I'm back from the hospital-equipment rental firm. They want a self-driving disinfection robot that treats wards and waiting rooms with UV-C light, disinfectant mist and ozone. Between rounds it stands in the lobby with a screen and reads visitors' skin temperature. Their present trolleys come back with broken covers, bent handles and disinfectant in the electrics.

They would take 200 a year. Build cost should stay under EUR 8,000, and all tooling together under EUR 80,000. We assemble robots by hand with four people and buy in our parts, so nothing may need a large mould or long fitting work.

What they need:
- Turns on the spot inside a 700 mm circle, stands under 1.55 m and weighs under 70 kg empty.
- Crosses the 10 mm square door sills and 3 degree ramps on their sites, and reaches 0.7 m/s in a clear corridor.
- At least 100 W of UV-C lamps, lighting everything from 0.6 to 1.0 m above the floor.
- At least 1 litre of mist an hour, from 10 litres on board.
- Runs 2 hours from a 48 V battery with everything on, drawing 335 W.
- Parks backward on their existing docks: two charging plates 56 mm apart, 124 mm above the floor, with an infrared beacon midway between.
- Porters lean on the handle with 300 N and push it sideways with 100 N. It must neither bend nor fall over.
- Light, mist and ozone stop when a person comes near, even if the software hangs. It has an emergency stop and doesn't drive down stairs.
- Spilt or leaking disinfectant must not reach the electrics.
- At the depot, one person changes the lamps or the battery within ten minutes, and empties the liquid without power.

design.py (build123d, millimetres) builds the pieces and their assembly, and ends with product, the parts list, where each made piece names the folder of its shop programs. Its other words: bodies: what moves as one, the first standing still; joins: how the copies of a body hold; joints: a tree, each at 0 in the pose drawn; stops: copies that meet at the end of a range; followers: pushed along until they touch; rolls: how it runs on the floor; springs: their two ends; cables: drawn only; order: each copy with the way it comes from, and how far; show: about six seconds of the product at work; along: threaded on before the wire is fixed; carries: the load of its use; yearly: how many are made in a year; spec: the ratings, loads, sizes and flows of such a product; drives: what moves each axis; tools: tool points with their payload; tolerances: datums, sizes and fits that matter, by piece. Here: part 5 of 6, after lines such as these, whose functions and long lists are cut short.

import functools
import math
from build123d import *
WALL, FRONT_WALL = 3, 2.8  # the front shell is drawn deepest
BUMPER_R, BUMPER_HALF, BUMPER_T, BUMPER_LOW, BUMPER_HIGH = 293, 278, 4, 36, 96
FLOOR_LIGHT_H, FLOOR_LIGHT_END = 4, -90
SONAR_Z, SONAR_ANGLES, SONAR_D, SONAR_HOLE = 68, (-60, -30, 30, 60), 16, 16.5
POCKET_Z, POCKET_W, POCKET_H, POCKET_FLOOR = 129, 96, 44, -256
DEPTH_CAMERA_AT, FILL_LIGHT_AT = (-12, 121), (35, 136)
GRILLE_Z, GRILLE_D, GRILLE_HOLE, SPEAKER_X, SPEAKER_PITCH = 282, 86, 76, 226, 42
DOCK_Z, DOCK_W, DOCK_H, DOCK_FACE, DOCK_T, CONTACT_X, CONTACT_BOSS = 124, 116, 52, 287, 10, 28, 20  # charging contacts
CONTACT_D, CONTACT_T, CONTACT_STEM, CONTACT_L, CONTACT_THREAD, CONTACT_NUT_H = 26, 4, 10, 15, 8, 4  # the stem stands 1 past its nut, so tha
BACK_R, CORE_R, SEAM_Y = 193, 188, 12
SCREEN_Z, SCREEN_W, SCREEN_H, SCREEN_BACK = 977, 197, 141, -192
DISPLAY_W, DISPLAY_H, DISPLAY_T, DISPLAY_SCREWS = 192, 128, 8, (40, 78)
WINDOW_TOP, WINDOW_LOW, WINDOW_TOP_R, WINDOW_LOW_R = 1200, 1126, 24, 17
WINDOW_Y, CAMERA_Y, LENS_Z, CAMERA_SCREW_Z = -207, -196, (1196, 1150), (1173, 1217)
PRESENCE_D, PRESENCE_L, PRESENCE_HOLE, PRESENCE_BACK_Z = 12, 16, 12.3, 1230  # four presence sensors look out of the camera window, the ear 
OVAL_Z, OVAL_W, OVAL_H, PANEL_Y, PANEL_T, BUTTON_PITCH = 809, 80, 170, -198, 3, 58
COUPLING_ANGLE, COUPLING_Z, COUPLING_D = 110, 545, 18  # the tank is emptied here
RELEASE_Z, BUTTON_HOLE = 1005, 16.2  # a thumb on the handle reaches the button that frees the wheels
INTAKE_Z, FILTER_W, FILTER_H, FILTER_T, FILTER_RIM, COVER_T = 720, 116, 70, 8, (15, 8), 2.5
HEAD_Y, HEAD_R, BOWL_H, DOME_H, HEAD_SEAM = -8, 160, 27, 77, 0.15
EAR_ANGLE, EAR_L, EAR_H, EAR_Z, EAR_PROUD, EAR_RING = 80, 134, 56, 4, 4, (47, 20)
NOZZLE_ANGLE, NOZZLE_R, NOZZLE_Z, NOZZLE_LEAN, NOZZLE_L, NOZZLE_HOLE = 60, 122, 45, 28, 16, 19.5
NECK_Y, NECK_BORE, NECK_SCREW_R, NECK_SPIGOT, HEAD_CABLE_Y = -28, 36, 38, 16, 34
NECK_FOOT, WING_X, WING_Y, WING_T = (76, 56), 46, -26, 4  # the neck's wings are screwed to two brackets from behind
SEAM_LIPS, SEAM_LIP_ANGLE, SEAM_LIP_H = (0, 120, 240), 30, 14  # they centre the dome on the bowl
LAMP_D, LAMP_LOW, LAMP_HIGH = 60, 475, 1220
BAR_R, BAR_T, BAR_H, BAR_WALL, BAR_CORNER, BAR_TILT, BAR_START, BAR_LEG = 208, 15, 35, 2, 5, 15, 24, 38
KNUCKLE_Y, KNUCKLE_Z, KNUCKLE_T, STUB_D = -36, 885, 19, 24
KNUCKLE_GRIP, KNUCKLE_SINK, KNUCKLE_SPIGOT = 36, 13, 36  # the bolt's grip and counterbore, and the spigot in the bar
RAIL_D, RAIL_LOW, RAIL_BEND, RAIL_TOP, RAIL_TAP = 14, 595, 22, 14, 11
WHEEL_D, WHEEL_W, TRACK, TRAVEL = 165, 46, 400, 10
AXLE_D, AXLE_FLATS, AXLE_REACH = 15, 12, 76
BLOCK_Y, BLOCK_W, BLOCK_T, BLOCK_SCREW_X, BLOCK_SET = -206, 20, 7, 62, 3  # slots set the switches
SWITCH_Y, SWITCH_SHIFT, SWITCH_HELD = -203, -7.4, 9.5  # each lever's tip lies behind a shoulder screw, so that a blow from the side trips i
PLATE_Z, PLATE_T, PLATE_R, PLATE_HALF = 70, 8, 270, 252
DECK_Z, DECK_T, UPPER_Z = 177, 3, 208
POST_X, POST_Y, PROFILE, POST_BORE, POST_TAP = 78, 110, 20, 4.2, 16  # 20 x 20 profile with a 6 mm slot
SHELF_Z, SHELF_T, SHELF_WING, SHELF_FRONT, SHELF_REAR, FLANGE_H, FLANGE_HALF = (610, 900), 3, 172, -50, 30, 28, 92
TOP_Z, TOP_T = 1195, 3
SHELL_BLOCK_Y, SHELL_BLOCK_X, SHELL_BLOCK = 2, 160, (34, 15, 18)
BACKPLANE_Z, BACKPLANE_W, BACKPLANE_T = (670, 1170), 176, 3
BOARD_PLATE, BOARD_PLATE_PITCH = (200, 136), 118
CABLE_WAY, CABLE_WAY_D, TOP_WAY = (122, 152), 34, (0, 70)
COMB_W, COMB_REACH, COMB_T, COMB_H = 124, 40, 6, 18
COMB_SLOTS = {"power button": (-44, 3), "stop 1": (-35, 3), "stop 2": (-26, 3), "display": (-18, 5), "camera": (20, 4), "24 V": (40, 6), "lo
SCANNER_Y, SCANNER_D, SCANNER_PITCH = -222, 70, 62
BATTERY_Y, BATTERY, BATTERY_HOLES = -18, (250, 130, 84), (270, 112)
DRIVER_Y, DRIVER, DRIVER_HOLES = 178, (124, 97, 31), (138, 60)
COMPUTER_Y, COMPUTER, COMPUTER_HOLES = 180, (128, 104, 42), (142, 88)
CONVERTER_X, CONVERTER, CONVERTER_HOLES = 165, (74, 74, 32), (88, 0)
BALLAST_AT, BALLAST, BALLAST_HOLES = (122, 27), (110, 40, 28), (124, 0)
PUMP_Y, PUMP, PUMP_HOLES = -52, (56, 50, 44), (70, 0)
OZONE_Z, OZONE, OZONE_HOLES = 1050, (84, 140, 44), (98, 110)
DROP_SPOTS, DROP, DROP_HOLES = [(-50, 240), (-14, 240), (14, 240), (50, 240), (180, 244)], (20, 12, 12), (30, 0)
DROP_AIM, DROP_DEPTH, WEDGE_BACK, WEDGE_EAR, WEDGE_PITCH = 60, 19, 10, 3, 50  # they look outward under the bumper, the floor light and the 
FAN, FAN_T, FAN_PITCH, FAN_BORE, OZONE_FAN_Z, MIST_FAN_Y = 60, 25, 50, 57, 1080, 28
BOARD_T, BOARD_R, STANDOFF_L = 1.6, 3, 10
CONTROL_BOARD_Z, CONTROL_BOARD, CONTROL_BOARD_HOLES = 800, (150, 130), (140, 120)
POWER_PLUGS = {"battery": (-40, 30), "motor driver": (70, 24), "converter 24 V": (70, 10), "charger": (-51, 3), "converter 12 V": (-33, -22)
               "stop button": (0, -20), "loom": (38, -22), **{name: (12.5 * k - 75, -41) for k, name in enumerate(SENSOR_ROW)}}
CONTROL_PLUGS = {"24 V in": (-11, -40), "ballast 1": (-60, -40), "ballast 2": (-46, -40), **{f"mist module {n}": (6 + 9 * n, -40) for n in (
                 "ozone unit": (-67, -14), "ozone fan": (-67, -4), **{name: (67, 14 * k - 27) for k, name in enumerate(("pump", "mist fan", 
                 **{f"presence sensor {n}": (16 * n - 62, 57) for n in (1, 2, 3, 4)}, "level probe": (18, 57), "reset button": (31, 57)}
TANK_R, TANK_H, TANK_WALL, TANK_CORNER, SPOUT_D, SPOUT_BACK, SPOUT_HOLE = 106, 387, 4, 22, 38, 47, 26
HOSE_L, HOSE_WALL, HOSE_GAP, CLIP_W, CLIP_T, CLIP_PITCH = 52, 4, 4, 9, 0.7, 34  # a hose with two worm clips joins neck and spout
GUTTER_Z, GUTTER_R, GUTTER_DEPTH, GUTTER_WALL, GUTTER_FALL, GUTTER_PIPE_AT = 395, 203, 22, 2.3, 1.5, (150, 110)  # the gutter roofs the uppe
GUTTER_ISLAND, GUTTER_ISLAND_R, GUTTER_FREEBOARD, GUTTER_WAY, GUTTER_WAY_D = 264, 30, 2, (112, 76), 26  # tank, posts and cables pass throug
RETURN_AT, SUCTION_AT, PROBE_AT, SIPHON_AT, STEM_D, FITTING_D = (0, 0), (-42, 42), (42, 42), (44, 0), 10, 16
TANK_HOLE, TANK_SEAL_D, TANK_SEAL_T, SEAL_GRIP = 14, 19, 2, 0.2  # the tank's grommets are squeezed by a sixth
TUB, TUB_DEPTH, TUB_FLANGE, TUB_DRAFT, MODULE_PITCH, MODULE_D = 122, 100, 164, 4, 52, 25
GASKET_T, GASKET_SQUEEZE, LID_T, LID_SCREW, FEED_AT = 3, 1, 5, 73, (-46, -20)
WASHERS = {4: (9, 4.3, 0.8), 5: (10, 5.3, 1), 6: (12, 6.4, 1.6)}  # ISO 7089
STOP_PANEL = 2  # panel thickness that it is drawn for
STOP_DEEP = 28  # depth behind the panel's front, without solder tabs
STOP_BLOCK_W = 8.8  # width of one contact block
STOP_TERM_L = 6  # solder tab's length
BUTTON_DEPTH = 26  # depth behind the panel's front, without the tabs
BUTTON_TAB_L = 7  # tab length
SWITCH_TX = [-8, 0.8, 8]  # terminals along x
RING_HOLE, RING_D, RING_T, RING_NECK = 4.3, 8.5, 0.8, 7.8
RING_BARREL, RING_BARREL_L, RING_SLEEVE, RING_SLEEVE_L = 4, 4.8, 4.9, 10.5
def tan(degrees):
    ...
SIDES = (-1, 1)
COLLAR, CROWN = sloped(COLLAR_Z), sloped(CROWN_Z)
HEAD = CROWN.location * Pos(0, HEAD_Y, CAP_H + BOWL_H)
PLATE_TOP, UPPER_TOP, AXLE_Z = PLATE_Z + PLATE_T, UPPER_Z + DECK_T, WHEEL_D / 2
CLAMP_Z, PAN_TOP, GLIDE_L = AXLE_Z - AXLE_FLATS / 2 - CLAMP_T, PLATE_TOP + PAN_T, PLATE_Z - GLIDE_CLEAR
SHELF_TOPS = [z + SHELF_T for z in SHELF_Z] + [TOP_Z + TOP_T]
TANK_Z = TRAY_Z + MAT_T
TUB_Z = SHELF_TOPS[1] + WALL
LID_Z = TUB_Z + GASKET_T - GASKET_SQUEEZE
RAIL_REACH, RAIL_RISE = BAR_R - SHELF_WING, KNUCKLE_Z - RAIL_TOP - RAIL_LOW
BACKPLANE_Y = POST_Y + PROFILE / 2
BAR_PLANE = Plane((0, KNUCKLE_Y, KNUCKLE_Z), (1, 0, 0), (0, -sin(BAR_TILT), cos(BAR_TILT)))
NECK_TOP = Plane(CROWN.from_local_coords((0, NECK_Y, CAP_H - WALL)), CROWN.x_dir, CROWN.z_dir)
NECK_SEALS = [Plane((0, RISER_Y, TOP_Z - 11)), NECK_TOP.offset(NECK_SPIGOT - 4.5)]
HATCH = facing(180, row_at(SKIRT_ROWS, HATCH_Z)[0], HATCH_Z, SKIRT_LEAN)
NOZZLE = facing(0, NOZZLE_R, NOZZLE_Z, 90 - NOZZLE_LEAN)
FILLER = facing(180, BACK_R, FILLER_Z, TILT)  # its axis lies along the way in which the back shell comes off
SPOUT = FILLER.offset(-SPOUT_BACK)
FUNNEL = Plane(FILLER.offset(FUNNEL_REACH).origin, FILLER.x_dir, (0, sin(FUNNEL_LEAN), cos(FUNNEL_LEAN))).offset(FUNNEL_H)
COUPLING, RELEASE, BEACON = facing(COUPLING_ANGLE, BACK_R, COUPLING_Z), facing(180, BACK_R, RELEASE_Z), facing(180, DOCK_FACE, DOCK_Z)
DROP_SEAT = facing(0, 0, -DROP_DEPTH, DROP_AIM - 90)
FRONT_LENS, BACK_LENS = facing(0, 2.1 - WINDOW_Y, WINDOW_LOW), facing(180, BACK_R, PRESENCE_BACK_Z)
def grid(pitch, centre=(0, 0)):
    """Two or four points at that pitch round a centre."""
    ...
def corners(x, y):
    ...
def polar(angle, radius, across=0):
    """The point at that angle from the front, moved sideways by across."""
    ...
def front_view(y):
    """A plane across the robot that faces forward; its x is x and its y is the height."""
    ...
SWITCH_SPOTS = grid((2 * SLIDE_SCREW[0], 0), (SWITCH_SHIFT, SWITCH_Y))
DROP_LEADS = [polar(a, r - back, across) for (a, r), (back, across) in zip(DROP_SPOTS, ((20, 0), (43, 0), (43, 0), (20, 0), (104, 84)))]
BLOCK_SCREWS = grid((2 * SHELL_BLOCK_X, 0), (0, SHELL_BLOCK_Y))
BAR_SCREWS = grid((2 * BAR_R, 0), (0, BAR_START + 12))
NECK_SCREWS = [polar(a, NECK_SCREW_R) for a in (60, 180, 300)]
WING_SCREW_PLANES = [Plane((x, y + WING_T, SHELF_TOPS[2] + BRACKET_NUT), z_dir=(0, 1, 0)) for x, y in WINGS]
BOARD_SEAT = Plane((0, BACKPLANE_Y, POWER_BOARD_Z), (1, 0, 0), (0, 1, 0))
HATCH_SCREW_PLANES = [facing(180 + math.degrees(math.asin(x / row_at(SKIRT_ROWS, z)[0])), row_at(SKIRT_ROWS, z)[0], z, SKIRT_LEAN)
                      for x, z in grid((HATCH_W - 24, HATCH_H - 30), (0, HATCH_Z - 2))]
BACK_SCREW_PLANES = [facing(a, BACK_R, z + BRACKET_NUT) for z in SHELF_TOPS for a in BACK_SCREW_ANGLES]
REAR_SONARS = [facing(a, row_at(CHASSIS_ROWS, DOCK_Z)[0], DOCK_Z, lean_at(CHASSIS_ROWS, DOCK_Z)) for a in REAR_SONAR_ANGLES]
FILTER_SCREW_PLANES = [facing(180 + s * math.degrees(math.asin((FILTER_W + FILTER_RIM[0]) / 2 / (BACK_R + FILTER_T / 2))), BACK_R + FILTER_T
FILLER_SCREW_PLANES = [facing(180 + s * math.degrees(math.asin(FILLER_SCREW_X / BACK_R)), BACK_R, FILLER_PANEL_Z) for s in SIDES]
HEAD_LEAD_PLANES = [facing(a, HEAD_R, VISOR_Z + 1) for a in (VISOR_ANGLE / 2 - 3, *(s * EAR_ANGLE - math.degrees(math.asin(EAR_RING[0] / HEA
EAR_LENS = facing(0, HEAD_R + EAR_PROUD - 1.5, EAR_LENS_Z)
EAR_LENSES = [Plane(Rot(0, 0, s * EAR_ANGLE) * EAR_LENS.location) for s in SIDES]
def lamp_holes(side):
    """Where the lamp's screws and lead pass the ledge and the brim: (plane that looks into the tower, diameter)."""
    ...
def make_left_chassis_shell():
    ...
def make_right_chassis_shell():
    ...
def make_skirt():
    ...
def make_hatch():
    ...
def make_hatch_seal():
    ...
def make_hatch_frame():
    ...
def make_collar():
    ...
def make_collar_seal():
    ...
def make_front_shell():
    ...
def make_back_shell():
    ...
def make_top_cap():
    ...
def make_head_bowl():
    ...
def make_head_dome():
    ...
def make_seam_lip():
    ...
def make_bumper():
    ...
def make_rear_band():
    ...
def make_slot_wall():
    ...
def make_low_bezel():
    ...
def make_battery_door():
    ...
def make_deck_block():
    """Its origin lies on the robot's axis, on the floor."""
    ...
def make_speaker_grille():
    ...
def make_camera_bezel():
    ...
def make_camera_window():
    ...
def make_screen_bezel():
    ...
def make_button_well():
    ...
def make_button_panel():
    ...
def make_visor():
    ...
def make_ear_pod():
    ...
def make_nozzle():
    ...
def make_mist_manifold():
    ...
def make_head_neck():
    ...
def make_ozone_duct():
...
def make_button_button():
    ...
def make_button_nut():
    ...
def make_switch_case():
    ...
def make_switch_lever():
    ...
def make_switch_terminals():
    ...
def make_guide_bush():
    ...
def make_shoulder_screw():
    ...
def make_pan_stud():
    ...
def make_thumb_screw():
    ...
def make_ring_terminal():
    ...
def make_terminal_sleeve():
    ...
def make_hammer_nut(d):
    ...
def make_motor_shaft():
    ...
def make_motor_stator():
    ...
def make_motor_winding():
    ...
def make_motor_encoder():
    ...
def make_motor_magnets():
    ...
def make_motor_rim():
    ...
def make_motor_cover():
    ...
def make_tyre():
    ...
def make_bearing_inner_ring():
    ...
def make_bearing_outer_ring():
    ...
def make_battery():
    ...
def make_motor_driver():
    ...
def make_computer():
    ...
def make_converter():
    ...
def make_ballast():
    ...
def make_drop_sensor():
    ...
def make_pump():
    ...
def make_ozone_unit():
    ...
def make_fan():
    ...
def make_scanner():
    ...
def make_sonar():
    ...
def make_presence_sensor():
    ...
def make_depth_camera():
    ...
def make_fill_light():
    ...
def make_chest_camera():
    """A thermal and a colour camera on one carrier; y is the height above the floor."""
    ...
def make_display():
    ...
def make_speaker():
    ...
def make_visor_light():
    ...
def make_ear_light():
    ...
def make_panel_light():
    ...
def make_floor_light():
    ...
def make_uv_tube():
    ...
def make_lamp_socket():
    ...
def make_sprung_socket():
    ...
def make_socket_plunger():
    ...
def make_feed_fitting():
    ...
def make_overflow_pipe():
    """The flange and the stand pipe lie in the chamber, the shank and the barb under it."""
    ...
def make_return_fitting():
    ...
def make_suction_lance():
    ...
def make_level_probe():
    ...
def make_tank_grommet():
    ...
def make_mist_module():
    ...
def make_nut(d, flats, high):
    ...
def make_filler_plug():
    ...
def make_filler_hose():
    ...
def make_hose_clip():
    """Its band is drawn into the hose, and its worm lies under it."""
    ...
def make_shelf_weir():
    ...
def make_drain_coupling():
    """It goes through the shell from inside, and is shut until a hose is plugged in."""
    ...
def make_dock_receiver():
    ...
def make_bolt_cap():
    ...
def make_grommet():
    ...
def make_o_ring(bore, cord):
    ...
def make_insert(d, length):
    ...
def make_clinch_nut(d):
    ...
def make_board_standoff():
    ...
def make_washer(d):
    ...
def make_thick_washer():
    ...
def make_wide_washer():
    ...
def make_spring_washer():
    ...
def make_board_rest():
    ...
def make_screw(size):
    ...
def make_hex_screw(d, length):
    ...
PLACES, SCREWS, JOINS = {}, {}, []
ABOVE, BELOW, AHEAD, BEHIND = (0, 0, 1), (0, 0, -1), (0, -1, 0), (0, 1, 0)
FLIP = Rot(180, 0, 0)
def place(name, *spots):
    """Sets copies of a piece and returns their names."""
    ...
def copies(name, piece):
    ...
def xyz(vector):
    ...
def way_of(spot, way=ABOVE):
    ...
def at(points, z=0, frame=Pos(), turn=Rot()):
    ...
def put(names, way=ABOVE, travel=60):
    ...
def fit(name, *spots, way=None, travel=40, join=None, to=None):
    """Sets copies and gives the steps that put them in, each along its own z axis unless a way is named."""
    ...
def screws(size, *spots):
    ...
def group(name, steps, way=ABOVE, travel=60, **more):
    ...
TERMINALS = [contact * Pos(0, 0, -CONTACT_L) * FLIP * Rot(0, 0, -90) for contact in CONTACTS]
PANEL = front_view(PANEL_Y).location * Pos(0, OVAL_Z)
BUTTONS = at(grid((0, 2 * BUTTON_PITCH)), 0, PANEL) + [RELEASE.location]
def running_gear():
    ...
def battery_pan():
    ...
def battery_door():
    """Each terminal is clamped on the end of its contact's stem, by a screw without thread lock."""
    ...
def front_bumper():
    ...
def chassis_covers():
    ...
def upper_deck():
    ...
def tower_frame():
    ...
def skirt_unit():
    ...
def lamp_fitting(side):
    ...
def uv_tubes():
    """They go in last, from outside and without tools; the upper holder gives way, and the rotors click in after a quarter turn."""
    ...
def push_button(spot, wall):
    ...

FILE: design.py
def front_unit():
    shell, screen, eye = "Front shell-1", front_view(SCREEN_BACK).location * Pos(0, SCREEN_Z), front_view(CAMERA_Y).location
    blocks = [Pos(s * SHELL_BLOCK_X, SHELL_BLOCK_Y, z) * Rot(0, 0, 90 - s * 92) for z in SHELF_TOPS for s in SIDES]
    steps = fit("Front shell", Pos()) + fit("Shell block", *blocks, way=BEHIND, join="glue", to=shell)
    steps += [step for n, block in enumerate(blocks, 1) for step in fit("Insert M4", block * FLIP, travel=20, join="press", to=f"Shell block-{n}")]
    steps += group("screen", fit("Screen bezel", Pos(), join="glue", to=shell) + fit("Display", screen, way=BEHIND) + screws("2.9x9.5", *at(corners(*DISPLAY_SCREWS), -2, screen, FLIP)), BEHIND, 240)
    steps += group("camera", fit("Camera bezel", Pos(), join="glue", to=shell) + fit("Camera window", front_view(WINDOW_Y - 0.1), join="glue", to="Camera bezel-1")
                   + fit("Presence sensor", FRONT_LENS, join="glue", to="Camera window-1"), AHEAD)
    steps += fit("Chest camera", eye, way=BEHIND, travel=240) + screws("2.9x9.5", *at([(0, z) for z in CAMERA_SCREW_Z], -3, eye, FLIP))
    panel = fit("Button panel", PANEL, join="glue", to="Button well-1") + fit("Panel light", PANEL * Pos(0, 0, -1.45), join="glue", to="Button panel-1")
    panel += put(place("Stop body", PANEL) + place("Stop head", PANEL), AHEAD) + fit("Stop nut", PANEL * Pos(0, 0, STOP_PANEL - PANEL_T), way=BEHIND) + fit("Stop contacts", PANEL, way=BEHIND)
    panel += push_button(BUTTONS[0], PANEL_T) + push_button(BUTTONS[1], PANEL_T)
    steps += fit("Button well", Pos(), way=BEHIND, travel=240, join="glue", to=shell) + group("button panel", panel, AHEAD)
    steps += lamp_fitting(-1) + lamp_fitting(1)
    steps += [step for s in SIDES for step in fit("Rail rosette", Pos(0, 0, RAIL_LOW) * Rot(0, 90 - s * 90, 0), way=(s, 0, 0), join="glue", to=shell)]
    return group("front shell", steps, path=[[0, 0, 52], [0, -420, 0]]) + screws("M4x8", *[spot for z in (*SHELF_Z, TOP_Z) for spot in at(BLOCK_SCREWS, z, turn=FLIP)])


def handle_sides():
    """Each rail is TIG welded into its knuckle and takes the bar's moment down to the lower shelf. Its screw has a hexagon head: a ratchet turns it from the open back, beside the tank."""
    steps = []
    for side, name in zip(SIDES, ("Right knuckle", "Left knuckle")):
        knuckle, out = place(name, Pos(side * BAR_R, KNUCKLE_Y, KNUCKLE_Z)), (side, 0, 0)
        rail = Pos(side * SHELF_WING, KNUCKLE_Y, RAIL_LOW) * Rot(0, 0, 90 - side * 90)
        seat = Plane((side * SHELF_WING, KNUCKLE_Y, KNUCKLE_Z), z_dir=out)
        steps += group(name.lower(), put(knuckle) + fit("Side rail", rail, way=BELOW, join="weld", to=knuckle[0]), out)
        steps += fit("Washer M6", seat.offset(KNUCKLE_GRIP)) + screws("M6x45", seat.offset(KNUCKLE_GRIP + WASHERS[6][2]))
        steps += fit("Bolt cap", seat.offset(RAIL_REACH + KNUCKLE_T / 2), join="press", to=knuckle[0])
        steps += fit("Hex screw M6x12, thread lock", Plane((side * (SHELF_WING - SHELF_T), KNUCKLE_Y, RAIL_LOW), z_dir=(-side, 0, 0)), travel=20)
    return steps


def head_unit():
    """The mist joints are sealed and the lights' bare leads are drawn in through the bowl's hand holes; cap and neck then go on from below."""
    down = xyz(-CROWN.z_dir)
    inserts = at(NECK_SCREWS, 2 * WALL, NECK_TOP.location, FLIP)
    steps = fit("Head bowl", HEAD) + group("manifold", fit("Mist manifold", HEAD) + fit("Insert M4", *inserts, join="press", to="Mist manifold-1"), CROWN.z_dir)
    steps += fit("Seam lip", *[HEAD * Rot(0, 0, a) for a in SEAM_LIPS], join="glue", to="Head bowl-1") + fit("Head dome", HEAD, travel=100, join="glue", to="Head bowl-1")
    JOINS.extend(["Head dome-1", f"Seam lip-{n + 1}", "glue"] for n in range(len(SEAM_LIPS)))
    for side in SIDES:
        nozzle, ear = HEAD * Rot(0, 0, side * NOZZLE_ANGLE), HEAD * Rot(0, 0, side * EAR_ANGLE)
        steps += fit("Nozzle", nozzle, way=way_of(nozzle * NOZZLE.location), join="glue", to="Head dome-1")
        JOINS.append([f"Nozzle-{len(PLACES['Nozzle'])}", "Mist manifold-1", "glue"])
        steps += fit("Ear pod", ear, way=way_of(ear, AHEAD), join="glue", to="Head dome-1")
        steps += fit("Ear light", ear, way=way_of(ear, AHEAD), join="glue", to=f"Ear pod-{len(PLACES['Ear pod'])}")
        steps += fit("Presence sensor", ear * EAR_LENS.location, join="glue", to=f"Ear pod-{len(PLACES['Ear pod'])}")
    steps += fit("Visor", HEAD, way=way_of(HEAD, AHEAD), travel=90, join="glue", to="Head dome-1") + fit("Visor light", HEAD, way=way_of(HEAD, AHEAD), travel=90, join="glue", to="Visor-1")
    steps += fit("Top cap", CROWN, way=down) + group("neck", fit("Head neck", Pos()) + fit("Neck seal", NECK_SEALS[0], way=BELOW) + fit("Neck seal", NECK_SEALS[1]), down)
    steps += screws("M4x16", *at(NECK_SCREWS, -WING_T, NECK_TOP.location, FLIP))
    return group("head", steps, travel=160) + fit("Washer M4", *WING_SCREW_PLANES) + screws("M4x12", *[plane.offset(WASHERS[4][2]) for plane in WING_SCREW_PLANES])


def filler_unit():
    middle, out = SPOUT.offset(HOSE_GAP / 2), xyz(FILLER.z_dir)
    hose = fit("Filler hose", middle.offset(-HOSE_L / 2), join="press", to="Tank-1")
    for side in SIDES:
        hose += fit("Hose clip", middle.offset(side * CLIP_PITCH / 2), way=xyz(FILLER.z_dir * side), join="clamp", to="Filler hose-1")
    neck = (fit("Filler neck", Pos(), join="press", to="Filler hose-1") + fit("Insert M4", *[plane.offset(-WALL - 0.1) for plane in FILLER_SCREW_PLANES], join="press", to="Filler neck-1")
            + fit("Filler seal", Pos(), way=out, travel=100, join="glue", to="Filler neck-1")
            + fit("Filler plug", FUNNEL, travel=20, join="press", to="Filler neck-1"))  # a hand pulls it out to fill the tank
    return group("filler hose", hose, out) + group("filler neck", neck, out)


def back_unit():
    bar, shell, off = BAR_PLANE.location, "Back shell-1", xyz(CROWN.y_dir)
    steps = fit("Back shell", Pos()) + push_button(BUTTONS[2], WALL + 0.3) + fit("Drain coupling", COUPLING, way=xyz(-COUPLING.z_dir)) + fit("Coupling nut", COUPLING)
    steps += fit("Presence sensor", BACK_LENS, join="glue", to=shell)
    steps += group("filter frame", fit("Filter frame", Pos(), join="glue", to=shell) + fit("Insert M4", *[plane.offset(-0.1) for plane in FILTER_SCREW_PLANES], join="press", to="Filter frame-1"), BEHIND)
    return (group("back shell", steps, off, 220) + screws("M4x8", *BACK_SCREW_PLANES, *FILLER_SCREW_PLANES)
            + fit("Filter mat", Pos(), way=BEHIND) + fit("Filter cover", Pos(), way=BEHIND) + screws("M4x8", *[plane.offset(COVER_T) for plane in FILTER_SCREW_PLANES])
            + fit("Handle bar", bar, way=xyz(BAR_PLANE.y_dir), travel=240) + screws("M4x10", *at(BAR_SCREWS, -BAR_H / 2, bar, FLIP))
            + fit("Hatch", Pos(), way=xyz(HATCH.z_dir)) + screws("M4x10", *HATCH_SCREW_PLANES))


# Cables and all hoses but the filler hose are laid and plugged in as each stage goes together, and have no steps of their own
ORDER = (running_gear() + front_bumper() + chassis_covers() + upper_deck() + tower_frame() + skirt_unit() + front_unit() + handle_sides() + head_unit()
         + filler_unit() + back_unit() + battery_pan() + battery_door() + uv_tubes())


# Wiring

def cable(d, *points, finish="black rubber", rides=("frame", 0)):
    """A cable along a line whose corners are rounded. The first so many of its corners ride on the body that is named."""
    points, through = [Vector(p) for p in points], []
    ways = [(b - a).normalized() for a, b in zip(points, points[1:])]
    wanted = [0] + [4 * d * tan(a.get_angle(b) / 2) for a, b in zip(ways, ways[1:])] + [0]
    room = [(b - a).length / max(u + v, 0.01) for a, b, u, v in zip(points, points[1:], wanted, wanted[1:])]
    for k, point in enumerate(points):
        reach = wanted[k] * min(1, *room[max(k - 1, 0):k + 1])
        for way, sign in [(ways[k - 1], -1)] * (k > 0) + [(ways[min(k, len(ways) - 1)], 1)] * (k < len(ways)):
            spot = point + way * reach * sign
            if not through or (spot - Vector(through[-1][1])).length > 1:
                through.append([rides[0] if k <= rides[1] else "frame", xyz(spot), xyz(way)])
    return {"d": d, "finish": finish, "through": through}


def socket(x, y, z, top):
    """Over a socket at that height, and down into it."""
    return [(x, y, top), (x, y, z)]


def power_plug(name, side, across=0):
    """From the board's left or right edge, in front of its parts, into a plug. The further the plug, the further out the cable lies."""
    x, y = POWER_PLUGS[name]
    edge, face = side * (BOARD_PLATE[0] / 2 + 2), STANDOFF_L + BOARD_T
    out = face + 34 + abs(edge - x) / 5 - side * across
    return [tuple(BOARD_SEAT.from_local_coords(p)) for p in ((edge, y, out), (x + across, y, out), (x + across, y, face))]


def up_to_board(name, side, dx, dy, low, across=0):
    """Up through both decks and into a plug of the power board."""
    plug = power_plug(name, side, across)
    return grommets(side, dx, dy, low, plug[0][2] - 24) + plug


def computer_plug(slot, side, top):
    """Round the rear post, over the computer and down into one of its sockets."""
    y = COMPUTER_Y + 42
    return [(side * 142, 146, top), (side * 92, y - 22, top), *socket(12 * slot - 54, y, UPPER_TOP + COMPUTER[2] + 6, top)]


def converter_plug(side, across, top):
    return socket(side * (CONVERTER_X + across), 26, UPPER_TOP + CONVERTER[2] + 6, top)


def driver_plug(x, y, top):
    return socket(x, DRIVER_Y + y, PAN_TOP + DRIVER[2] + 6, top)


def ballast_plug(side, end, across, top):
    return socket(side * (BALLAST_AT[0] + across), BALLAST_AT[1] + 46 * end, SHELF_TOPS[0] + BALLAST[2] + 6, top)


def control_plug(name, out, *start):
    """Behind the backplane, so far out from the control board, from a place (x, z) to the plug."""
    (x, z), y = CONTROL_PLUGS[name], BACKPLANE_Y + STANDOFF_L + BOARD_T
    return [(u, y + out, v) for u, v in (*start, (-x, CONTROL_BOARD_Z + z))] + [(-x, y, CONTROL_BOARD_Z + z)]


def grommets(side, dx, dy, low, top):
    return [(side * (CABLE_WAY[0] + dx), CABLE_WAY[1] + dy, z) for z in (low, top)]


def side_lane(side, k, top):
    """Back along the battery, between pillar and spring, and up through both decks."""
    dx, dy, z = 4 * (k % 3) - 7, 5 * (k // 3) - 9, 158 - 6 * (k // 3)
    return [(side * (CABLE_WAY[0] + dx), -135, z), *grommets(side, dx, dy, z, top)]


def lane_to_board(name, side, k):
    plug = power_plug(name, side)
    return side_lane(side, k, plug[0][2] - 24) + plug


def through_gutter(side, end, k, low):
    """From under a comb, round the post and down through the gutter's island. The cable dips here, so that drops fall off before the plug."""
    dx, dy = polar(120 * k, 5)
    x, y = side * GUTTER_WAY[0] + dx, end * GUTTER_WAY[1] + dy
    way = [(side * 104, end * 134, GUTTER_Z + 44 + 7 * k), (x, y, GUTTER_Z + 32), (x, y, low)]
    return way + [(side * (118 + 4 * k), v, low + rise) for v, rise in ((-40, 2), (126, 12)) if v > y]


def through_comb(slot, side, start, end):
    return [(COMB_SLOTS[slot][0], side * (POST_Y - PROFILE / 2 + COMB_REACH), z) for z in (start, end)]


def on_bumper(angle, radius, z):
    return (*polar(angle, radius), z)


def base_cables():
    rim, top, deck = BUMPER_R - 10, SONAR_Z + SONAR_D / 2, PLATE_TOP + 8
    battery_y, battery_z = BATTERY_Y + BATTERY[0] / 2 + 10, PAN_TOP + 62
    cables = [cable(4.5, (40 + 5 * s, battery_y, battery_z), (40 + 5 * s, 150 - 3 * s, battery_z), *up_to_board("battery", 1, 9, -1 - 3 * s, battery_z, 3.6 * s), finish=finish)
              for s, finish in zip(SIDES, ("black rubber", "red rubber"))]
    cables += [cable(6, *driver_plug(30, 32, 156)[::-1], *up_to_board("motor driver", 1, 3, 8, 156)),
               cable(3, *driver_plug(-30, 32, 136)[::-1], (0, 175, 136), *up_to_board("driver CAN", 1, -5, 9, 136))]
    for n, (side, hand) in enumerate(zip(SIDES, ("right", "left"))):
        x, switch = side * (TRACK / 2 - AXLE_REACH), SWITCH_SPOTS[n][0]
        crimp, over = ((TERMINALS[1 - n] * Pos(RING_NECK + reach, 0, RING_BARREL / 2)).position for reach in (RING_BARREL_L - RING_T, 30))
        cables += [cable(6, (side * (TRACK / 2 - 1), 0, AXLE_Z), (x - side * 22, 0, AXLE_Z), (x - side * 22, 0, 128), (side * 117, 60, 128), (side * 117, 126, 128), (side * 80, 140, 154), *driver_plug(side * 44, -30, 154),
                         rides=(f"{hand} suspension", 1)),
                   cable(3.5, crimp, over, (over.X, 236 + 4 * n, over.Z), *up_to_board("charger", -1, 4 * side, 9, over.Z, 2 * side), finish=("black rubber", "red rubber")[n]),
                   cable(2.5, *socket(switch + SWITCH_TX[1], SWITCH_Y - 7, PLATE_TOP + BLOCK_T + 4.8, 110)[::-1], (side * 105, -170, 110), *lane_to_board(f"bumper switch {n + 1}", side, 0))]
    for n, ((angle, radius), hole, side, k) in enumerate(zip(DROP_SPOTS, DROP_LEADS, (-1, -1, 1, 1, -1), (1, 2, 1, 5, 0)), 1):
        low, name = PLATE_Z + DROP_SEAT.from_local_coords((0, -DROP[1] / 2, DROP[2] / 2)).Z, f"drop sensor {n}"
        lane = lane_to_board(name, side, k) if k else up_to_board(name, side, -9, 4, 104)
        cables += [cable(2.5, (*polar(angle, radius + 1), low), (*polar(angle, radius - WEDGE_BACK), low), *socket(*hole, low, 104)[::-1], *lane)]
    left, right = (plane.offset(-14).origin for plane in REAR_SONARS)
    cables += [cable(2.5, left, *[plane.offset(-30).origin + Vector(0, 0, DECK_Z - DOCK_Z - 2) for plane in REAR_SONARS], right),  # it passes over the battery's way out
               cable(2.5, right, *up_to_board("rear sonars", -1, -10, 8, DOCK_Z)),
               cable(2.5, BEACON.offset(-14).origin, BEACON.offset(-52).origin, *up_to_board("dock receiver", -1, 0, 4, DOCK_Z + 6))]
    for a, b in zip(SONAR_ANGLES, SONAR_ANGLES[1:]):  # one bus runs from sonar to sonar
        cables += [cable(2.5, on_bumper(a + 0.5, rim, SONAR_Z - 7), *[on_bumper(angle, rim, 50) for angle in (a + 0.5, *range(a + 10, b, 10), b - 0.5)], on_bumper(b - 0.5, rim, SONAR_Z - 7), rides=("bumper", 9))]
    strip = BUMPER_LOW - FLOOR_LIGHT_H / 2
    for name, angle, start, k in (("front sonars", SONAR_ANGLES[0], [(rim, top - 1)], 3), ("floor light", -46, [(BUMPER_R - BUMPER_T - 0.5, strip), (rim - 4, strip)], 4)):
        points = [on_bumper(angle, r, z) for r, z in (*start, (start[-1][0], deck), (255, deck))]
        cables += [cable(2.5, *points, on_bumper(angle + 12, 225, 120), *lane_to_board(name, -1, k), rides=("bumper", len(start)))]
    (camera_x, camera_z), (lamp_x, lamp_z) = DEPTH_CAMERA_AT, FILL_LIGHT_AT
    for k, (d, start, y) in enumerate(((4, (20, SCANNER_Y + 38, DECK_Z - 12), -166), (3.5, (camera_x, POCKET_FLOOR, camera_z), -190), (2.5, (lamp_x, POCKET_FLOOR + 8, lamp_z), -200)), 2):
        z = 312 - 5 * k
        cables += [cable(d, start, (start[0], y, start[2]), (100, y, 152), *side_lane(1, k, z - 30), *computer_plug(k + 3, 1, z)[1:])]
    return cables


def deck_cables():
    cables = [cable(5, *power_plug("converter 24 V", 1)[::-1], (172, 126, 290), *converter_plug(1, 10, 276)),
              cable(4, *power_plug("converter 12 V", -1, 2.1)[::-1], (-160, 130, 300), *converter_plug(-1, 10, 274)),
              cable(4, *power_plug("converter 12 V", -1, -2.1)[::-1], (-148, 128, 300), *converter_plug(-1, -10, 268)),
              cable(4, *power_plug("computer", -1)[:0:-1], *computer_plug(0, -1, 310)[2:]),
              cable(3, *power_plug("computer CAN", 1)[:0:-1], *computer_plug(9, 1, 320)[2:]),
              cable(6, *converter_plug(1, -10, 300)[::-1], *through_gutter(1, 1, 0, 250)[2::-1], *through_comb("24 V", 1, 540, 650), *control_plug("24 V in", 34, (11, 710))),
              cable(7, *power_plug("loom", 1)[::-1], *through_gutter(1, 1, 1, 280)[::-1], *through_comb("loom", 1, 550, 650), *control_plug("loom", 34, (54, 710))),
              cable(3, RELEASE.offset(-BUTTON_DEPTH - BUTTON_TAB_L).origin, (0, 148, RELEASE_Z), (-30, 168, 900), (-30, 168, 720), *through_comb("power button", 1, 650, 540),
                    *through_gutter(-1, 1, 0, 256), *grommets(-1, 10, 5, 150, 262)[::-1], *driver_plug(-36, 32, 150))]  # from the release button
    return cables + [cable(2.5, (side * (SPEAKER_X - 13), 13, GRILLE_Z), (side * (SPEAKER_X - 13), 60, GRILLE_Z), (side * 180, 128, GRILLE_Z), *computer_plug(slot, side, GRILLE_Z)[1:]) for side, slot in zip(SIDES, (1, 8))]


def chest_cables():
    lane, tabs = -POST_Y - 30, PANEL_Y + BUTTON_DEPTH + BUTTON_TAB_L
    battery = (-40, BATTERY_Y + BATTERY[0] / 2 + 10, PAN_TOP + 62)
    beside = lambda z, x: [(x, lane + 8, z), (x, BACKPLANE_Y + 12, z)]
    return [cable(5, (0, SCREEN_BACK + 10, SCREEN_Z), (0, lane - 10, SCREEN_Z), *through_comb("display", -1, SCREEN_Z - 90, 550), *through_gutter(1, -1, 0, 306), *computer_plug(3, 1, 322)),
            cable(4, (0, CAMERA_Y + 22, LENS_Z[1]), (0, lane - 10, LENS_Z[1]), *through_comb("camera", -1, 1060, 560), *through_gutter(1, -1, 1, 298), *computer_plug(4, 1, 314)),
            *[cable(3, (x, PANEL_Y + STOP_DEEP + STOP_TERM_L, OVAL_Z - 6), (x, lane, OVAL_Z - 6), *through_comb(slot, -1, OVAL_Z - 50, 550), *through_gutter(-1, -1, k, 300), *power_plug("stop button", -1, x / 2))
              for k, (slot, x) in enumerate((("stop 1", -STOP_BLOCK_W / 2), ("stop 2", STOP_BLOCK_W / 2)))],
            cable(3, (0, tabs, OVAL_Z + BUTTON_PITCH), (0, lane, OVAL_Z + BUTTON_PITCH), *through_comb("power button", -1, OVAL_Z, 550), *through_gutter(-1, -1, 2, 280), *grommets(-1, 8, 0, battery[2], 290)[::-1],
                  (battery[0], CABLE_WAY[1], battery[2]), battery),
            cable(2.5, (0, tabs, OVAL_Z - BUTTON_PITCH), (0, lane - 8, OVAL_Z - BUTTON_PITCH), *beside(OVAL_Z - BUTTON_PITCH, -97), *control_plug("reset button", 28, (-80, 760), (-50, 850))),
            cable(2.5, (OVAL_W / 2 - 11.2, PANEL_Y + 1.5, OVAL_Z + 20), (OVAL_W / 2 - 11.2, lane - 12, OVAL_Z + 20), *beside(OVAL_Z + 20, -97), *control_plug("panel light", 22, (-84, 820)))]


def tower_cables():
    low, under, floor = SHELF_TOPS[0], BACKPLANE_Z[0] - 14, TUB_Z - TUB_DEPTH
    round_edge = lambda z, x: [(x, POST_Y - 22, z), (x, BACKPLANE_Y + 14, z)]
    cables = []
    for n, side in enumerate(SIDES[::-1], 1):
        cables += [cable(4, *ballast_plug(side, 1, 0, 680)[::-1], *round_edge(680, side * 98), *control_plug(f"ballast {n}", 26 + n, (side * 70, 700)))]
        for (hole, _), end, across, top in zip(lamp_holes(side)[2::3], (LAMP_LOW + 16, LAMP_HIGH - 16), (-8, 8), (672, 680)):
            inside, turn, pass_x = hole.offset((end - hole.origin.Z) / hole.z_dir.Z).origin, hole.offset(15).origin, side * (111 + across / 2)
            cables += [cable(4, inside, turn, (pass_x, -54, turn.Z), (pass_x, -54, top), *ballast_plug(side, -1, across, top), finish="white rubber")]
    for n, (x, y) in enumerate(grid((MODULE_PITCH, MODULE_PITCH))[::-1], 1):
        lane = -CONTROL_PLUGS[f"mist module {n}"][0]
        cables += [cable(3, (x, y, floor - 28), (x, y, floor - 56 - 4 * n), (lane, 95, under), *control_plug(f"mist module {n}", 22, (lane, under)))]
    cables += [cable(3, (28, PUMP_Y, low + 22), (60, PUMP_Y, low + 22), (60, 20, under), (-52, 90, under), *control_plug("pump", 22, (-57, under))),
               cable(3, *socket(*PROBE_AT, TANK_Z + TANK_H + TANK_SEAL_T + 18, under)[::-1], (0, 90, under), *control_plug("level probe", 30, (-4, under))),
               cable(2.5, (-FAN / 2, MIST_FAN_Y + 20, LID_Z + LID_T + 20), (-60, MIST_FAN_Y + 20, LID_Z + LID_T + 20), *round_edge(944, -96), *control_plug("mist fan", 26, (-82, 930), (-82, 786))),
               cable(3, (30, BACKPLANE_Y - 26, OZONE_Z - 40), (60, BACKPLANE_Y - 26, OZONE_Z - 40), *round_edge(OZONE_Z - 40, 98), *control_plug("ozone unit", 24, (86, 980), (86, 786))),
               cable(2.5, (FAN / 2, BACKPLANE_Y - OZONE[2] - 12, OZONE_FAN_Z - 20), (60, BACKPLANE_Y - OZONE[2] - 12, OZONE_FAN_Z - 20), *round_edge(OZONE_FAN_Z - 20, 98),
                     *control_plug("ozone fan", 18, (82, 1000), (82, 796)))]
    over = (BACKPLANE_Z[1] + TOP_Z) / 2 - 2  # between the backplane's upper edge and the top shelf
    front, back = (lens.offset(-PRESENCE_L).origin for lens in (FRONT_LENS, BACK_LENS))
    cables += [cable(2.5, front, (0, -POST_Y - 50, WINDOW_LOW), (104, -POST_Y - 18, WINDOW_LOW), *round_edge(WINDOW_LOW, 104), *control_plug("presence sensor 1", 20, (70, 1100), (46, 900))),
               cable(2.5, back, (0, SHELF_LOBE[1][1] + 14, back.Z), (40, SHELF_LOBE[1][1] + 14, 1140), *control_plug("presence sensor 2", 24, (40, 1030), (30, 900)))]
    head = Plane(HEAD)
    leads = [("head lights", lead.offset(1.5), -40 - 3 * n) for n, lead in enumerate(HEAD_LEAD_PLANES)]
    leads += [(f"presence sensor {n}", lens.offset(-PRESENCE_L), 62 - 4 * n) for n, lens in enumerate(EAR_LENSES, 3)]
    for n, (plug, start, lane) in enumerate(leads):
        dx, dy = polar(360 * n / len(leads), 3)
        way = (TOP_WAY[0] + dx, TOP_WAY[1] + dy)
        inside = [start.origin, start.offset(-14).origin, (math.copysign(110, start.origin.X), 0, 0), (dx, HEAD_CABLE_Y - HEAD_Y + dy, 0), (dx, HEAD_CABLE_Y - HEAD_Y + dy, -BOWL_H - 24)]
        cables += [cable(2.5, *[head.from_local_coords(p) for p in inside], (*way, TOP_Z + 24), (*way, over), (lane, POST_Y - 10, over), *control_plug(plug, 24, (lane, over), (lane, 900)))]
    return cables

def hoses():
    barb, pump = TANK_Z + TANK_H + TANK_SEAL_T + 22, SHELF_TOPS[0] + PUMP[2] + 12
    return [cable(9, *points, finish="clear") for points in (
        [*socket(*SUCTION_AT, barb, pump + 38)[::-1], *socket(-14, PUMP_Y + 12, pump, pump + 38)],
        [*socket(-14, PUMP_Y - 12, pump, pump + 50)[::-1], (FEED_AT[0], -POST_Y - 6, 830), (FEED_AT[0], -POST_Y - 6, LID_Z + 70), *socket(*FEED_AT, LID_Z + LID_T + 22, LID_Z + 70)],
        socket(*RETURN_AT, barb, TUB_Z - TUB_DEPTH - 25),
        [*socket(*SIPHON_AT, barb, pump + 38)[::-1], *socket(*polar(COUPLING_ANGLE, BACK_R - 14), COUPLING_Z + 20, pump + 38)])]


# Rails
#   48 V, 20 A fuse: the battery, on 4 mm2 leads to the power board; the power button switches its BMS, and the two rear contacts charge it through a 5 A fuse and a diode.
#   48 V behind two DC relays in series, which the stop button's two contacts drop: the motor driver (6 A at most from the battery) and the 24 V converter.
#   A third relay charges their capacitors through 22 ohm (2.5 A) before the second closes; the controller reads the volts behind both, and won't start with one welded.
#   There is no mains on board, and the frame is insulated from both poles of the battery.
#   24 V, 15 A: the converter, on 2.5 mm2 to the control board, where each branch has its own fuse: two ballasts (2.8 A each), four mist modules (0.9 A each), ozone, pump and mist fan.
#   Ballasts, ozone, mist modules, pump and mist fan hang behind two relays in series, whose coils are fed through the contacts of all four presence sensors; a cut lead drops both.
#   The controller can hold off either coil, but feed neither past the sensors. Before each start it closes each relay alone and reads the volts behind the pair, and won't start with one welded.
#   These are thermopile arrays, which know a person by warmth and size, still or moving; its own motion does not trip them, so the robot disinfects while it drives.
#   12 V: the other converter, by way of three fuses on the power board to the computer, the base's sensors and relays and, through the loom, the controller, presence sensors, level probe and lights.
# Signals
#   Each hub motor's phases (10 A peak), Hall sensors and encoder share one lead, through its hollow shaft to the motor driver.
#   The driver brakes electrically and shorts the phases when the relays drop, unless the release button is held; there is no friction brake, so a dead robot creeps on a slope.
#   CAN joins computer, motor driver and controller. Sonars (RS485), drop sensors, dock receiver and bumper switches plug into the power board and reach the controller through the loom.
#   The computer feeds and reads scanner, depth camera, fill light, chest camera and display, and drives both speakers. The reset button goes to the controller.
# Speeds, braking at 1.5 m/s2 after 30 ms
#   0.8 m/s (240 to stop) where scanner and depth camera see a free floor; else 0.5 m/s (98, within the drop sensors' lead); 0.08 m/s (5, within the bumper's stroke) near things and backward.
# Liquid
#   A hose with a primer bulb, plugged into the drain coupling, siphons the tank into a bucket through the second lance; it needs no power.
#   A leak on the lower shelf is held between its weirs and runs down the tank into the drip tray; what drips beside the tank or down the shells falls into the gutter. Both drain under the base plate.
CABLES = base_cables() + deck_cables() + chest_cables() + tower_cables() + hoses()

if __name__ == "__main__":
    assembly = Compound(children=[
        *copies("Base plate", make_base_plate()),  # Base plate
        *copies("Castor plate", make_castor_plate()),  # Castor plate
        *copies("Castor fork", make_castor_fork()),  # Castor fork
        *copies("Castor wheel", make_castor_wheel()),  # Castor wheel
        *copies("Screw M6x8, thread lock", make_screw("M6x8")),  # Screw M6x8, thread lock
        *copies("Guide post", make_guide_post()),  # Guide post
        *copies("Screw M6x16, thread lock", make_screw("M6x16")),  # Screw M6x16, thread lock
        *copies("Chassis pillar", make_chassis_pillar()),  # Chassis pillar
        *copies("Screw M8x20, thread lock", make_screw("M8x20")),  # Screw M8x20, thread lock
        *copies("Shell bracket", make_shell_bracket()),  # Shell bracket
        *copies("Clinch nut M4", make_clinch_nut(4)),  # Clinch nut M4
        *copies("Screw M4x8, thread lock", make_screw("M4x8")),  # Screw M4x8, thread lock
        *copies("Drop sensor", make_drop_sensor()),  # Drop sensor
        *copies("Screw M3x6, thread lock", make_screw("M3x6")),  # Screw M3x6, thread lock
        *copies("Buffer", make_buffer()),  # Buffer
        *copies("Wheel carrier", make_wheel_carrier()),  # Wheel carrier
        *copies("Motor shaft", make_motor_shaft()),  # Motor shaft
        *copies("Motor stator", make_motor_stator()),  # Motor stator
        *copies("Motor winding", make_motor_winding()),  # Motor winding
        *copies("Motor encoder", make_motor_encoder()),  # Motor encoder
        *copies("Motor magnets", make_motor_magnets()),  # Motor magnets
        *copies("Motor rim", make_motor_rim()),  # Motor rim
        *copies("Motor cover", make_motor_cover()),  # Motor cover
        *copies("Tyre", make_tyre()),  # Tyre
        *copies("Bearing inner ring", make_bearing_inner_ring()),  # Bearing inner ring
        *copies("Bearing outer ring", make_bearing_outer_ring()),  # Bearing outer ring
        *copies("Guide bush", make_guide_bush()),  # Guide bush
        *copies("Axle clamp", make_axle_clamp()),  # Axle clamp
        *copies("Screw M6x20, thread lock", make_screw("M6x20")),  # Screw M6x20, thread lock
        *copies("Suspension spring", make_suspension_spring()),  # Suspension spring
        *copies("Spring guide", make_spring_guide()),  # Spring guide
        *copies("Switch block", make_switch_block()),  # Switch block
        *copies("Washer M4", make_washer(4)),  # Washer M4
        *copies("Screw M4x12, thread lock", make_screw("M4x12")),  # Screw M4x12, thread lock
        *copies("Switch case", make_switch_case()),  # Switch case
        *copies("Switch lever", make_switch_lever()),  # Switch lever
        *copies("Switch terminals", make_switch_terminals()),  # Switch terminals
        *copies("Screw 2.2x13", make_screw("2.2x13")),  # Screw 2.2x13
        *copies("Bumper spring", make_bumper_spring()),  # Bumper spring
        *copies("Bumper slide", make_bumper_slide()),  # Bumper slide
        *copies("Insert M5", make_insert(5, 6)),  # Insert M5
        *copies("Bumper", make_bumper()),  # Bumper
        *copies("Sonar", make_sonar()),  # Sonar
        *copies("Floor light", make_floor_light()),  # Floor light
        *copies("Shoulder screw", make_shoulder_screw()),  # Shoulder screw
        *copies("Scanner deck", make_scanner_deck()),  # Scanner deck
        *copies("Scanner", make_scanner()),  # Scanner
        *copies("Screw M3x8, thread lock", make_screw("M3x8")),  # Screw M3x8, thread lock
        *copies("Grommet", make_grommet()),  # Grommet
        *copies("Rear band", make_rear_band()),  # Rear band
        *copies("Screw M4x16, thread lock", make_screw("M4x16")),  # Screw M4x16, thread lock
        *copies("Low bezel", make_low_bezel()),  # Low bezel
        *copies("Depth camera", make_depth_camera()),  # Depth camera
        *copies("Fill light", make_fill_light()),  # Fill light
        *copies("Charging contact", make_charging_contact()),  # Charging contact
        *copies("Slot wall", make_slot_wall()),  # Slot wall
        *copies("Deck spacer", make_deck_spacer()),  # Deck spacer
        *copies("Upper deck", make_upper_deck()),  # Upper deck
        *copies("Board stand-off", make_board_standoff()),  # Board stand-off
        *copies("Board rest", make_board_rest()),  # Board rest
        *copies("Power board", make_power_board()),  # Power board
        *copies("Tower post", make_tower_post()),  # Tower post
        *copies("Screw M5x16, thread lock", make_screw("M5x16")),  # Screw M5x16, thread lock
        *copies("Screw M8x50, thread lock", make_screw("M8x50")),  # Screw M8x50, thread lock
        *copies("Skirt bracket", make_skirt_bracket()),  # Skirt bracket
        *copies("Computer", make_computer()),  # Computer
        *copies("Converter 12 V", make_converter()),  # Converter 12 V
        *copies("Converter 24 V", make_converter()),  # Converter 24 V
        *copies("Drip tray", make_drip_tray()),  # Drip tray
        *copies("Drain pipe", make_drain_pipe()),  # Drain pipe
        *copies("Tank grommet", make_tank_grommet()),  # Tank grommet
        *copies("Return fitting", make_return_fitting()),  # Return fitting
        *copies("Suction lance", make_suction_lance()),  # Suction lance
        *copies("Level probe", make_level_probe()),  # Level probe
        *copies("Tank", make_tank()),  # Tank
        *copies("Tank pad", make_tank_pad()),  # Tank pad
        *copies("Pump", make_pump()),  # Pump
        *copies("Ballast", make_ballast()),  # Ballast
        *copies("Lower shelf", make_lower_shelf()),  # Lower shelf
        *copies("Screw M5x8, thread lock", make_screw("M5x8")),  # Screw M5x8, thread lock
        *copies("Cable comb", make_cable_comb()),  # Cable comb
        *copies("Mist chamber", make_mist_chamber()),  # Mist chamber
        *copies("Module seal", make_o_ring(29, 2)),  # Module seal
        *copies("Mist module", make_mist_module()),  # Mist module
        *copies("Module nut", make_nut(25, 32, 7)),  # Module nut
        *copies("Fitting seal", make_o_ring(12, 2)),  # Fitting seal
        *copies("Overflow pipe", make_overflow_pipe()),  # Overflow pipe
        *copies("Fitting nut", make_nut(10, 14, 5)),  # Fitting nut
        *copies("Chamber lid", make_chamber_lid()),  # Chamber lid
        *copies("Mist riser", make_mist_riser()),  # Mist riser
        *copies("Feed fitting", make_feed_fitting()),  # Feed fitting
        *copies("Fan", make_fan()),  # Fan
        *copies("Screw M4x35, thread lock", make_screw("M4x35")),  # Screw M4x35, thread lock
        *copies("Clinch nut M6", make_clinch_nut(6)),  # Clinch nut M6
        *copies("Upper shelf", make_upper_shelf()),  # Upper shelf
        *copies("Lid gasket", make_lid_gasket()),  # Lid gasket
        *copies("Lid sleeve", make_lid_sleeve()),  # Lid sleeve
        *copies("Backplane", make_backplane()),  # Backplane
        *copies("Control board", make_control_board()),  # Control board
        *copies("Ozone unit", make_ozone_unit()),  # Ozone unit
        *copies("Screw M4x30, thread lock", make_screw("M4x30")),  # Screw M4x30, thread lock
        *copies("Ozone duct", make_ozone_duct()),  # Ozone duct
        *copies("Top shelf", make_top_shelf()),  # Top shelf
        *copies("Presence sensor", make_presence_sensor()),  # Presence sensor
        *copies("Skirt", make_skirt()),  # Skirt
        *copies("Collar", make_collar()),  # Collar
        *copies("Speaker grille", make_speaker_grille()),  # Speaker grille
        *copies("Speaker", make_speaker()),  # Speaker
        *copies("Screw 2.9x9.5", make_screw("2.9x9.5")),  # Screw 2.9x9.5
        *copies("Hatch frame", make_hatch_frame()),  # Hatch frame
        *copies("Insert M4", make_insert(4, 6)),  # Insert M4
        *copies("Front shell", make_front_shell()),  # Front shell
        *copies("Shell block", make_shell_block()),  # Shell block
        *copies("Screen bezel", make_screen_bezel()),  # Screen bezel
        *copies("Display", make_display()),  # Display
        *copies("Camera bezel", make_camera_bezel()),  # Camera bezel
        *copies("Camera window", make_camera_window()),  # Camera window
        *copies("Chest camera", make_chest_camera()),  # Chest camera
        *copies("Button panel", make_button_panel()),  # Button panel
        *copies("Panel light", make_panel_light()),  # Panel light
        *copies("Stop body", make_stop_body()),  # Stop body
        *copies("Stop head", make_stop_head()),  # Stop head
        *copies("Stop nut", make_stop_nut()),  # Stop nut
        *copies("Stop contacts", make_stop_contacts()),  # Stop contacts
        *copies("Button body", make_button_body()),  # Button body
        *copies("Button cap", make_button_button()),  # Button cap
        *copies("Button nut", make_button_nut()),  # Button nut
        *copies("Button well", make_button_well()),  # Button well
        *copies("Lamp cap", make_lamp_cap()),  # Lamp cap
        *copies("Reflector", make_reflector()),  # Reflector
        *copies("Lamp socket", make_lamp_socket()),  # Lamp socket
        *copies("Lamp foot", make_lamp_foot()),  # Lamp foot
        *copies("Lamp top", make_lamp_top()),  # Lamp top
        *copies("Screw 2.9x13", make_screw("2.9x13")),  # Screw 2.9x13
        *copies("Right knuckle", make_right_knuckle()),  # Right knuckle
        *copies("Side rail", make_side_rail()),  # Side rail
        *copies("Washer M6", make_washer(6)),  # Washer M6
        *copies("Thick washer M6", make_thick_washer()),  # Thick washer M6
        *copies("Screw M6x45, thread lock", make_screw("M6x45")),  # Screw M6x45, thread lock
        *copies("Left knuckle", make_left_knuckle()),  # Left knuckle
        *copies("Head neck", make_head_neck()),  # Head neck
        *copies("Neck seal", make_o_ring(42, 2.5)),  # Neck seal
        *copies("Top cap", make_top_cap()),  # Top cap
        *copies("Head bowl", make_head_bowl()),  # Head bowl
        *copies("Mist manifold", make_mist_manifold()),  # Mist manifold
        *copies("Head dome", make_head_dome()),  # Head dome
        *copies("Nozzle", make_nozzle()),  # Nozzle
        *copies("Ear pod", make_ear_pod()),  # Ear pod
        *copies("Ear light", make_ear_light()),  # Ear light
        *copies("Visor", make_visor()),  # Visor
        *copies("Visor light", make_visor_light()),  # Visor light
        *copies("Back shell", make_back_shell()),  # Back shell
        *copies("Filler plug", make_filler_plug()),  # Filler plug
        *copies("Handle bar", make_handle_bar()),  # Handle bar
        *copies("Screw M4x10, thread lock", make_screw("M4x10")),  # Screw M4x10, thread lock
        *copies("Hatch", make_hatch()),  # Hatch
        *copies("Battery pan", make_battery_pan()),  # Battery pan
        *copies("Battery", make_battery()),  # Battery
        *copies("Motor driver", make_motor_driver()),  # Motor driver
        *copies("UV tube", make_uv_tube()),  # UV tube
        *copies("Sensor wedge", make_sensor_wedge()),  # Sensor wedge
        *copies("Dock receiver", make_dock_receiver()),  # Dock receiver
        *copies("Tank mat", make_tank_mat()),  # Tank mat
        *copies("Screw M5x12, thread lock", make_screw("M5x12")),  # Screw M5x12, thread lock
        *copies("Splash baffle", make_splash_baffle()),  # Splash baffle
        *copies("Duct seal", make_duct_seal()),  # Duct seal
        *copies("Rail rosette", make_rail_rosette()),  # Rail rosette
        *copies("Bolt cap", make_bolt_cap()),  # Bolt cap
        *copies("Hex screw M6x12, thread lock", make_hex_screw(6, 12)),  # Hex screw M6x12, thread lock
        *copies("Seam lip", make_seam_lip()),  # Seam lip
        *copies("Drain coupling", make_drain_coupling()),  # Drain coupling
        *copies("Coupling nut", make_nut(COUPLING_D, 22, 5)),  # Coupling nut
        *copies("Filter frame", make_filter_frame()),  # Filter frame
        *copies("Filter mat", make_filter_mat()),  # Filter mat
        *copies("Filter cover", make_filter_cover()),  # Filter cover
        *copies("Filler neck", make_filler_neck()),  # Filler neck
        *copies("Sprung socket", make_sprung_socket()),  # Sprung socket
        *copies("Socket plunger", make_socket_plunger()),  # Socket plunger
        *copies("Left chassis shell", make_left_chassis_shell()),  # Left chassis shell
        *copies("Right chassis shell", make_right_chassis_shell()),  # Right chassis shell
        *copies("Deck block", make_deck_block()),  # Deck block
        *copies("Door bracket", make_door_bracket()),  # Door bracket
        *copies("Battery door", make_battery_door()),  # Battery door
        *copies("Contact nut", make_nut(CONTACT_STEM, 14, CONTACT_NUT_H)),  # Contact nut
        *copies("Ring terminal", make_ring_terminal()),  # Ring terminal
        *copies("Terminal sleeve", make_terminal_sleeve()),  # Terminal sleeve
        *copies("Spring washer M4", make_spring_washer()),  # Spring washer M4
        *copies("Terminal screw M4x8", make_screw("M4x8")),  # Terminal screw M4x8
        *copies("Pan stud", make_pan_stud()),  # Pan stud
        *copies("Thumb screw", make_thumb_screw()),  # Thumb screw
        *copies("Washer M5", make_washer(5)),  # Washer M5
        *copies("Anti-roll bar", make_anti_roll_bar()),  # Anti-roll bar
        *copies("Bar eye", make_bar_eye()),  # Bar eye
        *copies("Anti-tip glide", make_anti_tip_glide()),  # Anti-tip glide
        *copies("Hammer nut M4", make_hammer_nut(4)),  # Hammer nut M4
        *copies("Hammer nut M5", make_hammer_nut(5)),  # Hammer nut M5
        *copies("Board plate", make_board_plate()),  # Board plate
        *copies("Gutter", make_gutter()),  # Gutter
        *copies("Gutter pipe", make_gutter_pipe()),  # Gutter pipe
        *copies("Shelf weir", make_shelf_weir()),  # Shelf weir
        *copies("Collar seal", make_collar_seal()),  # Collar seal
        *copies("Hatch seal", make_hatch_seal()),  # Hatch seal
        *copies("Filler hose", make_filler_hose()),  # Filler hose
        *copies("Hose clip", make_hose_clip()),  # Hose clip
        *copies("Filler seal", make_filler_seal()),  # Filler seal
        *copies("Wide washer M5", make_wide_washer()),  # Wide washer M5
    ])


WHITE, GREY, DARK, BLACK, CYAN = "#eef0f2 paint", "#9a9c9e paint", "#4a4c50 paint", "#141518 paint", "#20e0d8 plastic"
ALUMINIUM, SHEET_ALUMINIUM, CASTING, STEEL = "aluminium 6061-T6", "aluminium 5052-H32", "cast steel", "mild steel S235"
MADE = {
    "Base plate": (STEEL, DARK), "Guide post": ("hardened shaft steel", "steel"), "Chassis pillar": (ALUMINIUM, "aluminium"), "Deck spacer": (ALUMINIUM, "aluminium"),
    "Wheel carrier": (ALUMINIUM, "aluminium"), "Axle clamp": (STEEL, "zinc steel"), "Buffer": ("rubber", "black rubber"), "Spring guide": ("acetal (POM)", "white plastic"),
    "Suspension spring": ("spring steel", "zinc steel"), "Bumper spring": ("stainless steel 304", "stainless steel"), "Shell bracket": ("steel DC01", "zinc steel"), "Skirt bracket": ("steel DC01", "zinc steel"),
    "Switch block": ("PETG", "grey plastic"), "Bumper slide": ("PETG", "grey plastic"), "Bumper": (SHEET_ALUMINIUM, "#232838 paint"), "Rear band": ("ABS", DARK),
    "Scanner deck": (SHEET_ALUMINIUM, DARK), "Left chassis shell": ("ABS", WHITE), "Low bezel": ("PA12", GREY), "Battery door": ("PA12", WHITE), "Charging contact": ("brass C360", "nickel"),
    "Slot wall": ("ABS", "black plastic"), "Upper deck": (STEEL, BLACK), "Power board": ("FR4", "green"), "Control board": ("FR4", "green"), "Tower post": ("aluminium 6063-T6", "aluminium"),
    "Drip tray": ("ABS", "grey plastic"), "Drain pipe": ("PVC", "grey plastic"), "Tank": ("HDPE", "white plastic"), "Tank pad": ("foam", "black foam"),
    "Lower shelf": ("steel DC01", "zinc steel"), "Upper shelf": ("steel DC01", "zinc steel"), "Top shelf": (SHEET_ALUMINIUM, "aluminium"), "Backplane": (SHEET_ALUMINIUM, "aluminium"),
    "Mist chamber": ("PP", "white plastic"), "Chamber lid": ("PP", "white plastic"), "Mist riser": ("PP", "grey plastic"), "Ozone duct": ("PETG", "grey plastic"),
    "Lid gasket": ("foam", "red foam"),  # closed-cell silicone sponge
    "Skirt": ("ASA", WHITE), "Collar": ("ASA", GREY), "Speaker grille": ("PA12", "#cfcfcf paint"), "Front shell": ("ASA", WHITE), "Back shell": ("ASA", WHITE), "Shell block": ("ASA", "grey plastic"),
    "Screen bezel": ("PA12", BLACK), "Camera bezel": ("PA12", GREY), "Camera window": ("acrylic", "black plastic"), "Button well": ("PA12", GREY), "Button panel": ("PA12", BLACK),
    "Lamp cap": (ALUMINIUM, "chrome"), "Reflector": ("aluminium 1050-H14", "polished aluminium"), "Lamp foot": ("PA12", WHITE), "Lamp top": ("PA12", DARK),
    "Left knuckle": (CASTING, "#d5d7d9 paint"), "Right knuckle": (CASTING, "#d5d7d9 paint"), "Lid sleeve": ("stainless steel 304", "stainless steel"), "Side rail": ("structural steel S355", "#d5d7d9 paint"), "Handle bar": ("aluminium 6063-T6", "#b9bbbd paint"),
    "Head neck": ("PA12", GREY), "Top cap": ("ASA", GREY), "Head bowl": ("ASA", WHITE), "Head dome": ("ASA", WHITE), "Mist manifold": ("PA12", GREY),
    "Nozzle": ("PA12", WHITE), "Ear pod": ("PA12", DARK), "Visor": ("PA12", BLACK),
    "Battery pan": (STEEL, DARK), "Hatch": ("PA12", WHITE), "Hatch frame": ("PA12", "grey plastic"), "Cable comb": ("PETG", "grey plastic"),
    "Sensor wedge": ("PETG", "black plastic"), "Tank mat": ("rubber", "black rubber"), "Splash baffle": ("PA12", GREY), "Rail rosette": ("PA12", "#d5d7d9 paint"), "Seam lip": ("PA12", "grey plastic"),
    "Filter frame": ("PA12", WHITE), "Filter cover": ("PA12", WHITE), "Filler neck": ("PA12", WHITE),
    "Right chassis shell": ("ABS", WHITE), "Deck block": ("ASA", "grey plastic"), "Door bracket": ("steel DC01", "zinc steel"),
    "Anti-roll bar": ("spring steel", "zinc steel"), "Bar eye": ("PA12", "black plastic"), "Anti-tip glide": ("acetal (POM)", "black plastic"),
    "Board plate": (SHEET_ALUMINIUM, "aluminium"), "Gutter": ("ABS", "grey plastic"), "Gutter pipe": ("PVC", "grey plastic")}


def bought(name, material, finish, grams, *threads):
    return {"bought": name, "material": material, "finish": finish, "grams": grams, **({"threads": list(threads)} if threads else {})}


def thread(male, d, pitch, start, end, spot=(0, 0)):
    return {"male": male, "d": d, "pitch": pitch, "from": [*spot, start], "to": [*spot, end]}


HUB_MOTOR = "6.5 inch brushless hub motor 48 V 150 W with Hall sensors and 4096 count encoder"
CASTOR = "swivel castor, top plate 60 x 60, 50 x 20 rubber, 40 kg"
STOP = "emergency stop button 16 mm, 30 mm head, twist release, 2 NC"
BUTTON = "panel push button 16 mm, momentary, flush, 3 A"
SWITCH = "subminiature microswitch with lever, 20 x 10, 5 A, solder"
SPRUNG_SOCKET = "lamp holder G5, rotary lock with contact clips and leads, spring-loaded, 6 mm of length compensation, 8 N"
TERMINAL = "crimp ring terminal M4, blue, 1.5-2.5 mm2"
BOUGHT = {
    "Motor shaft": bought(HUB_MOTOR, "steel C45", "steel", 120), "Motor stator": bought(HUB_MOTOR, "electrical steel M270-35A", "steel", 620),
    "Motor winding": bought(HUB_MOTOR, "copper", "copper", 330), "Motor encoder": bought(HUB_MOTOR, "FR4", "green", 10),
    "Motor magnets": bought(HUB_MOTOR, "steel", "nickel", 430),  # neodymium magnets and their steel back ring
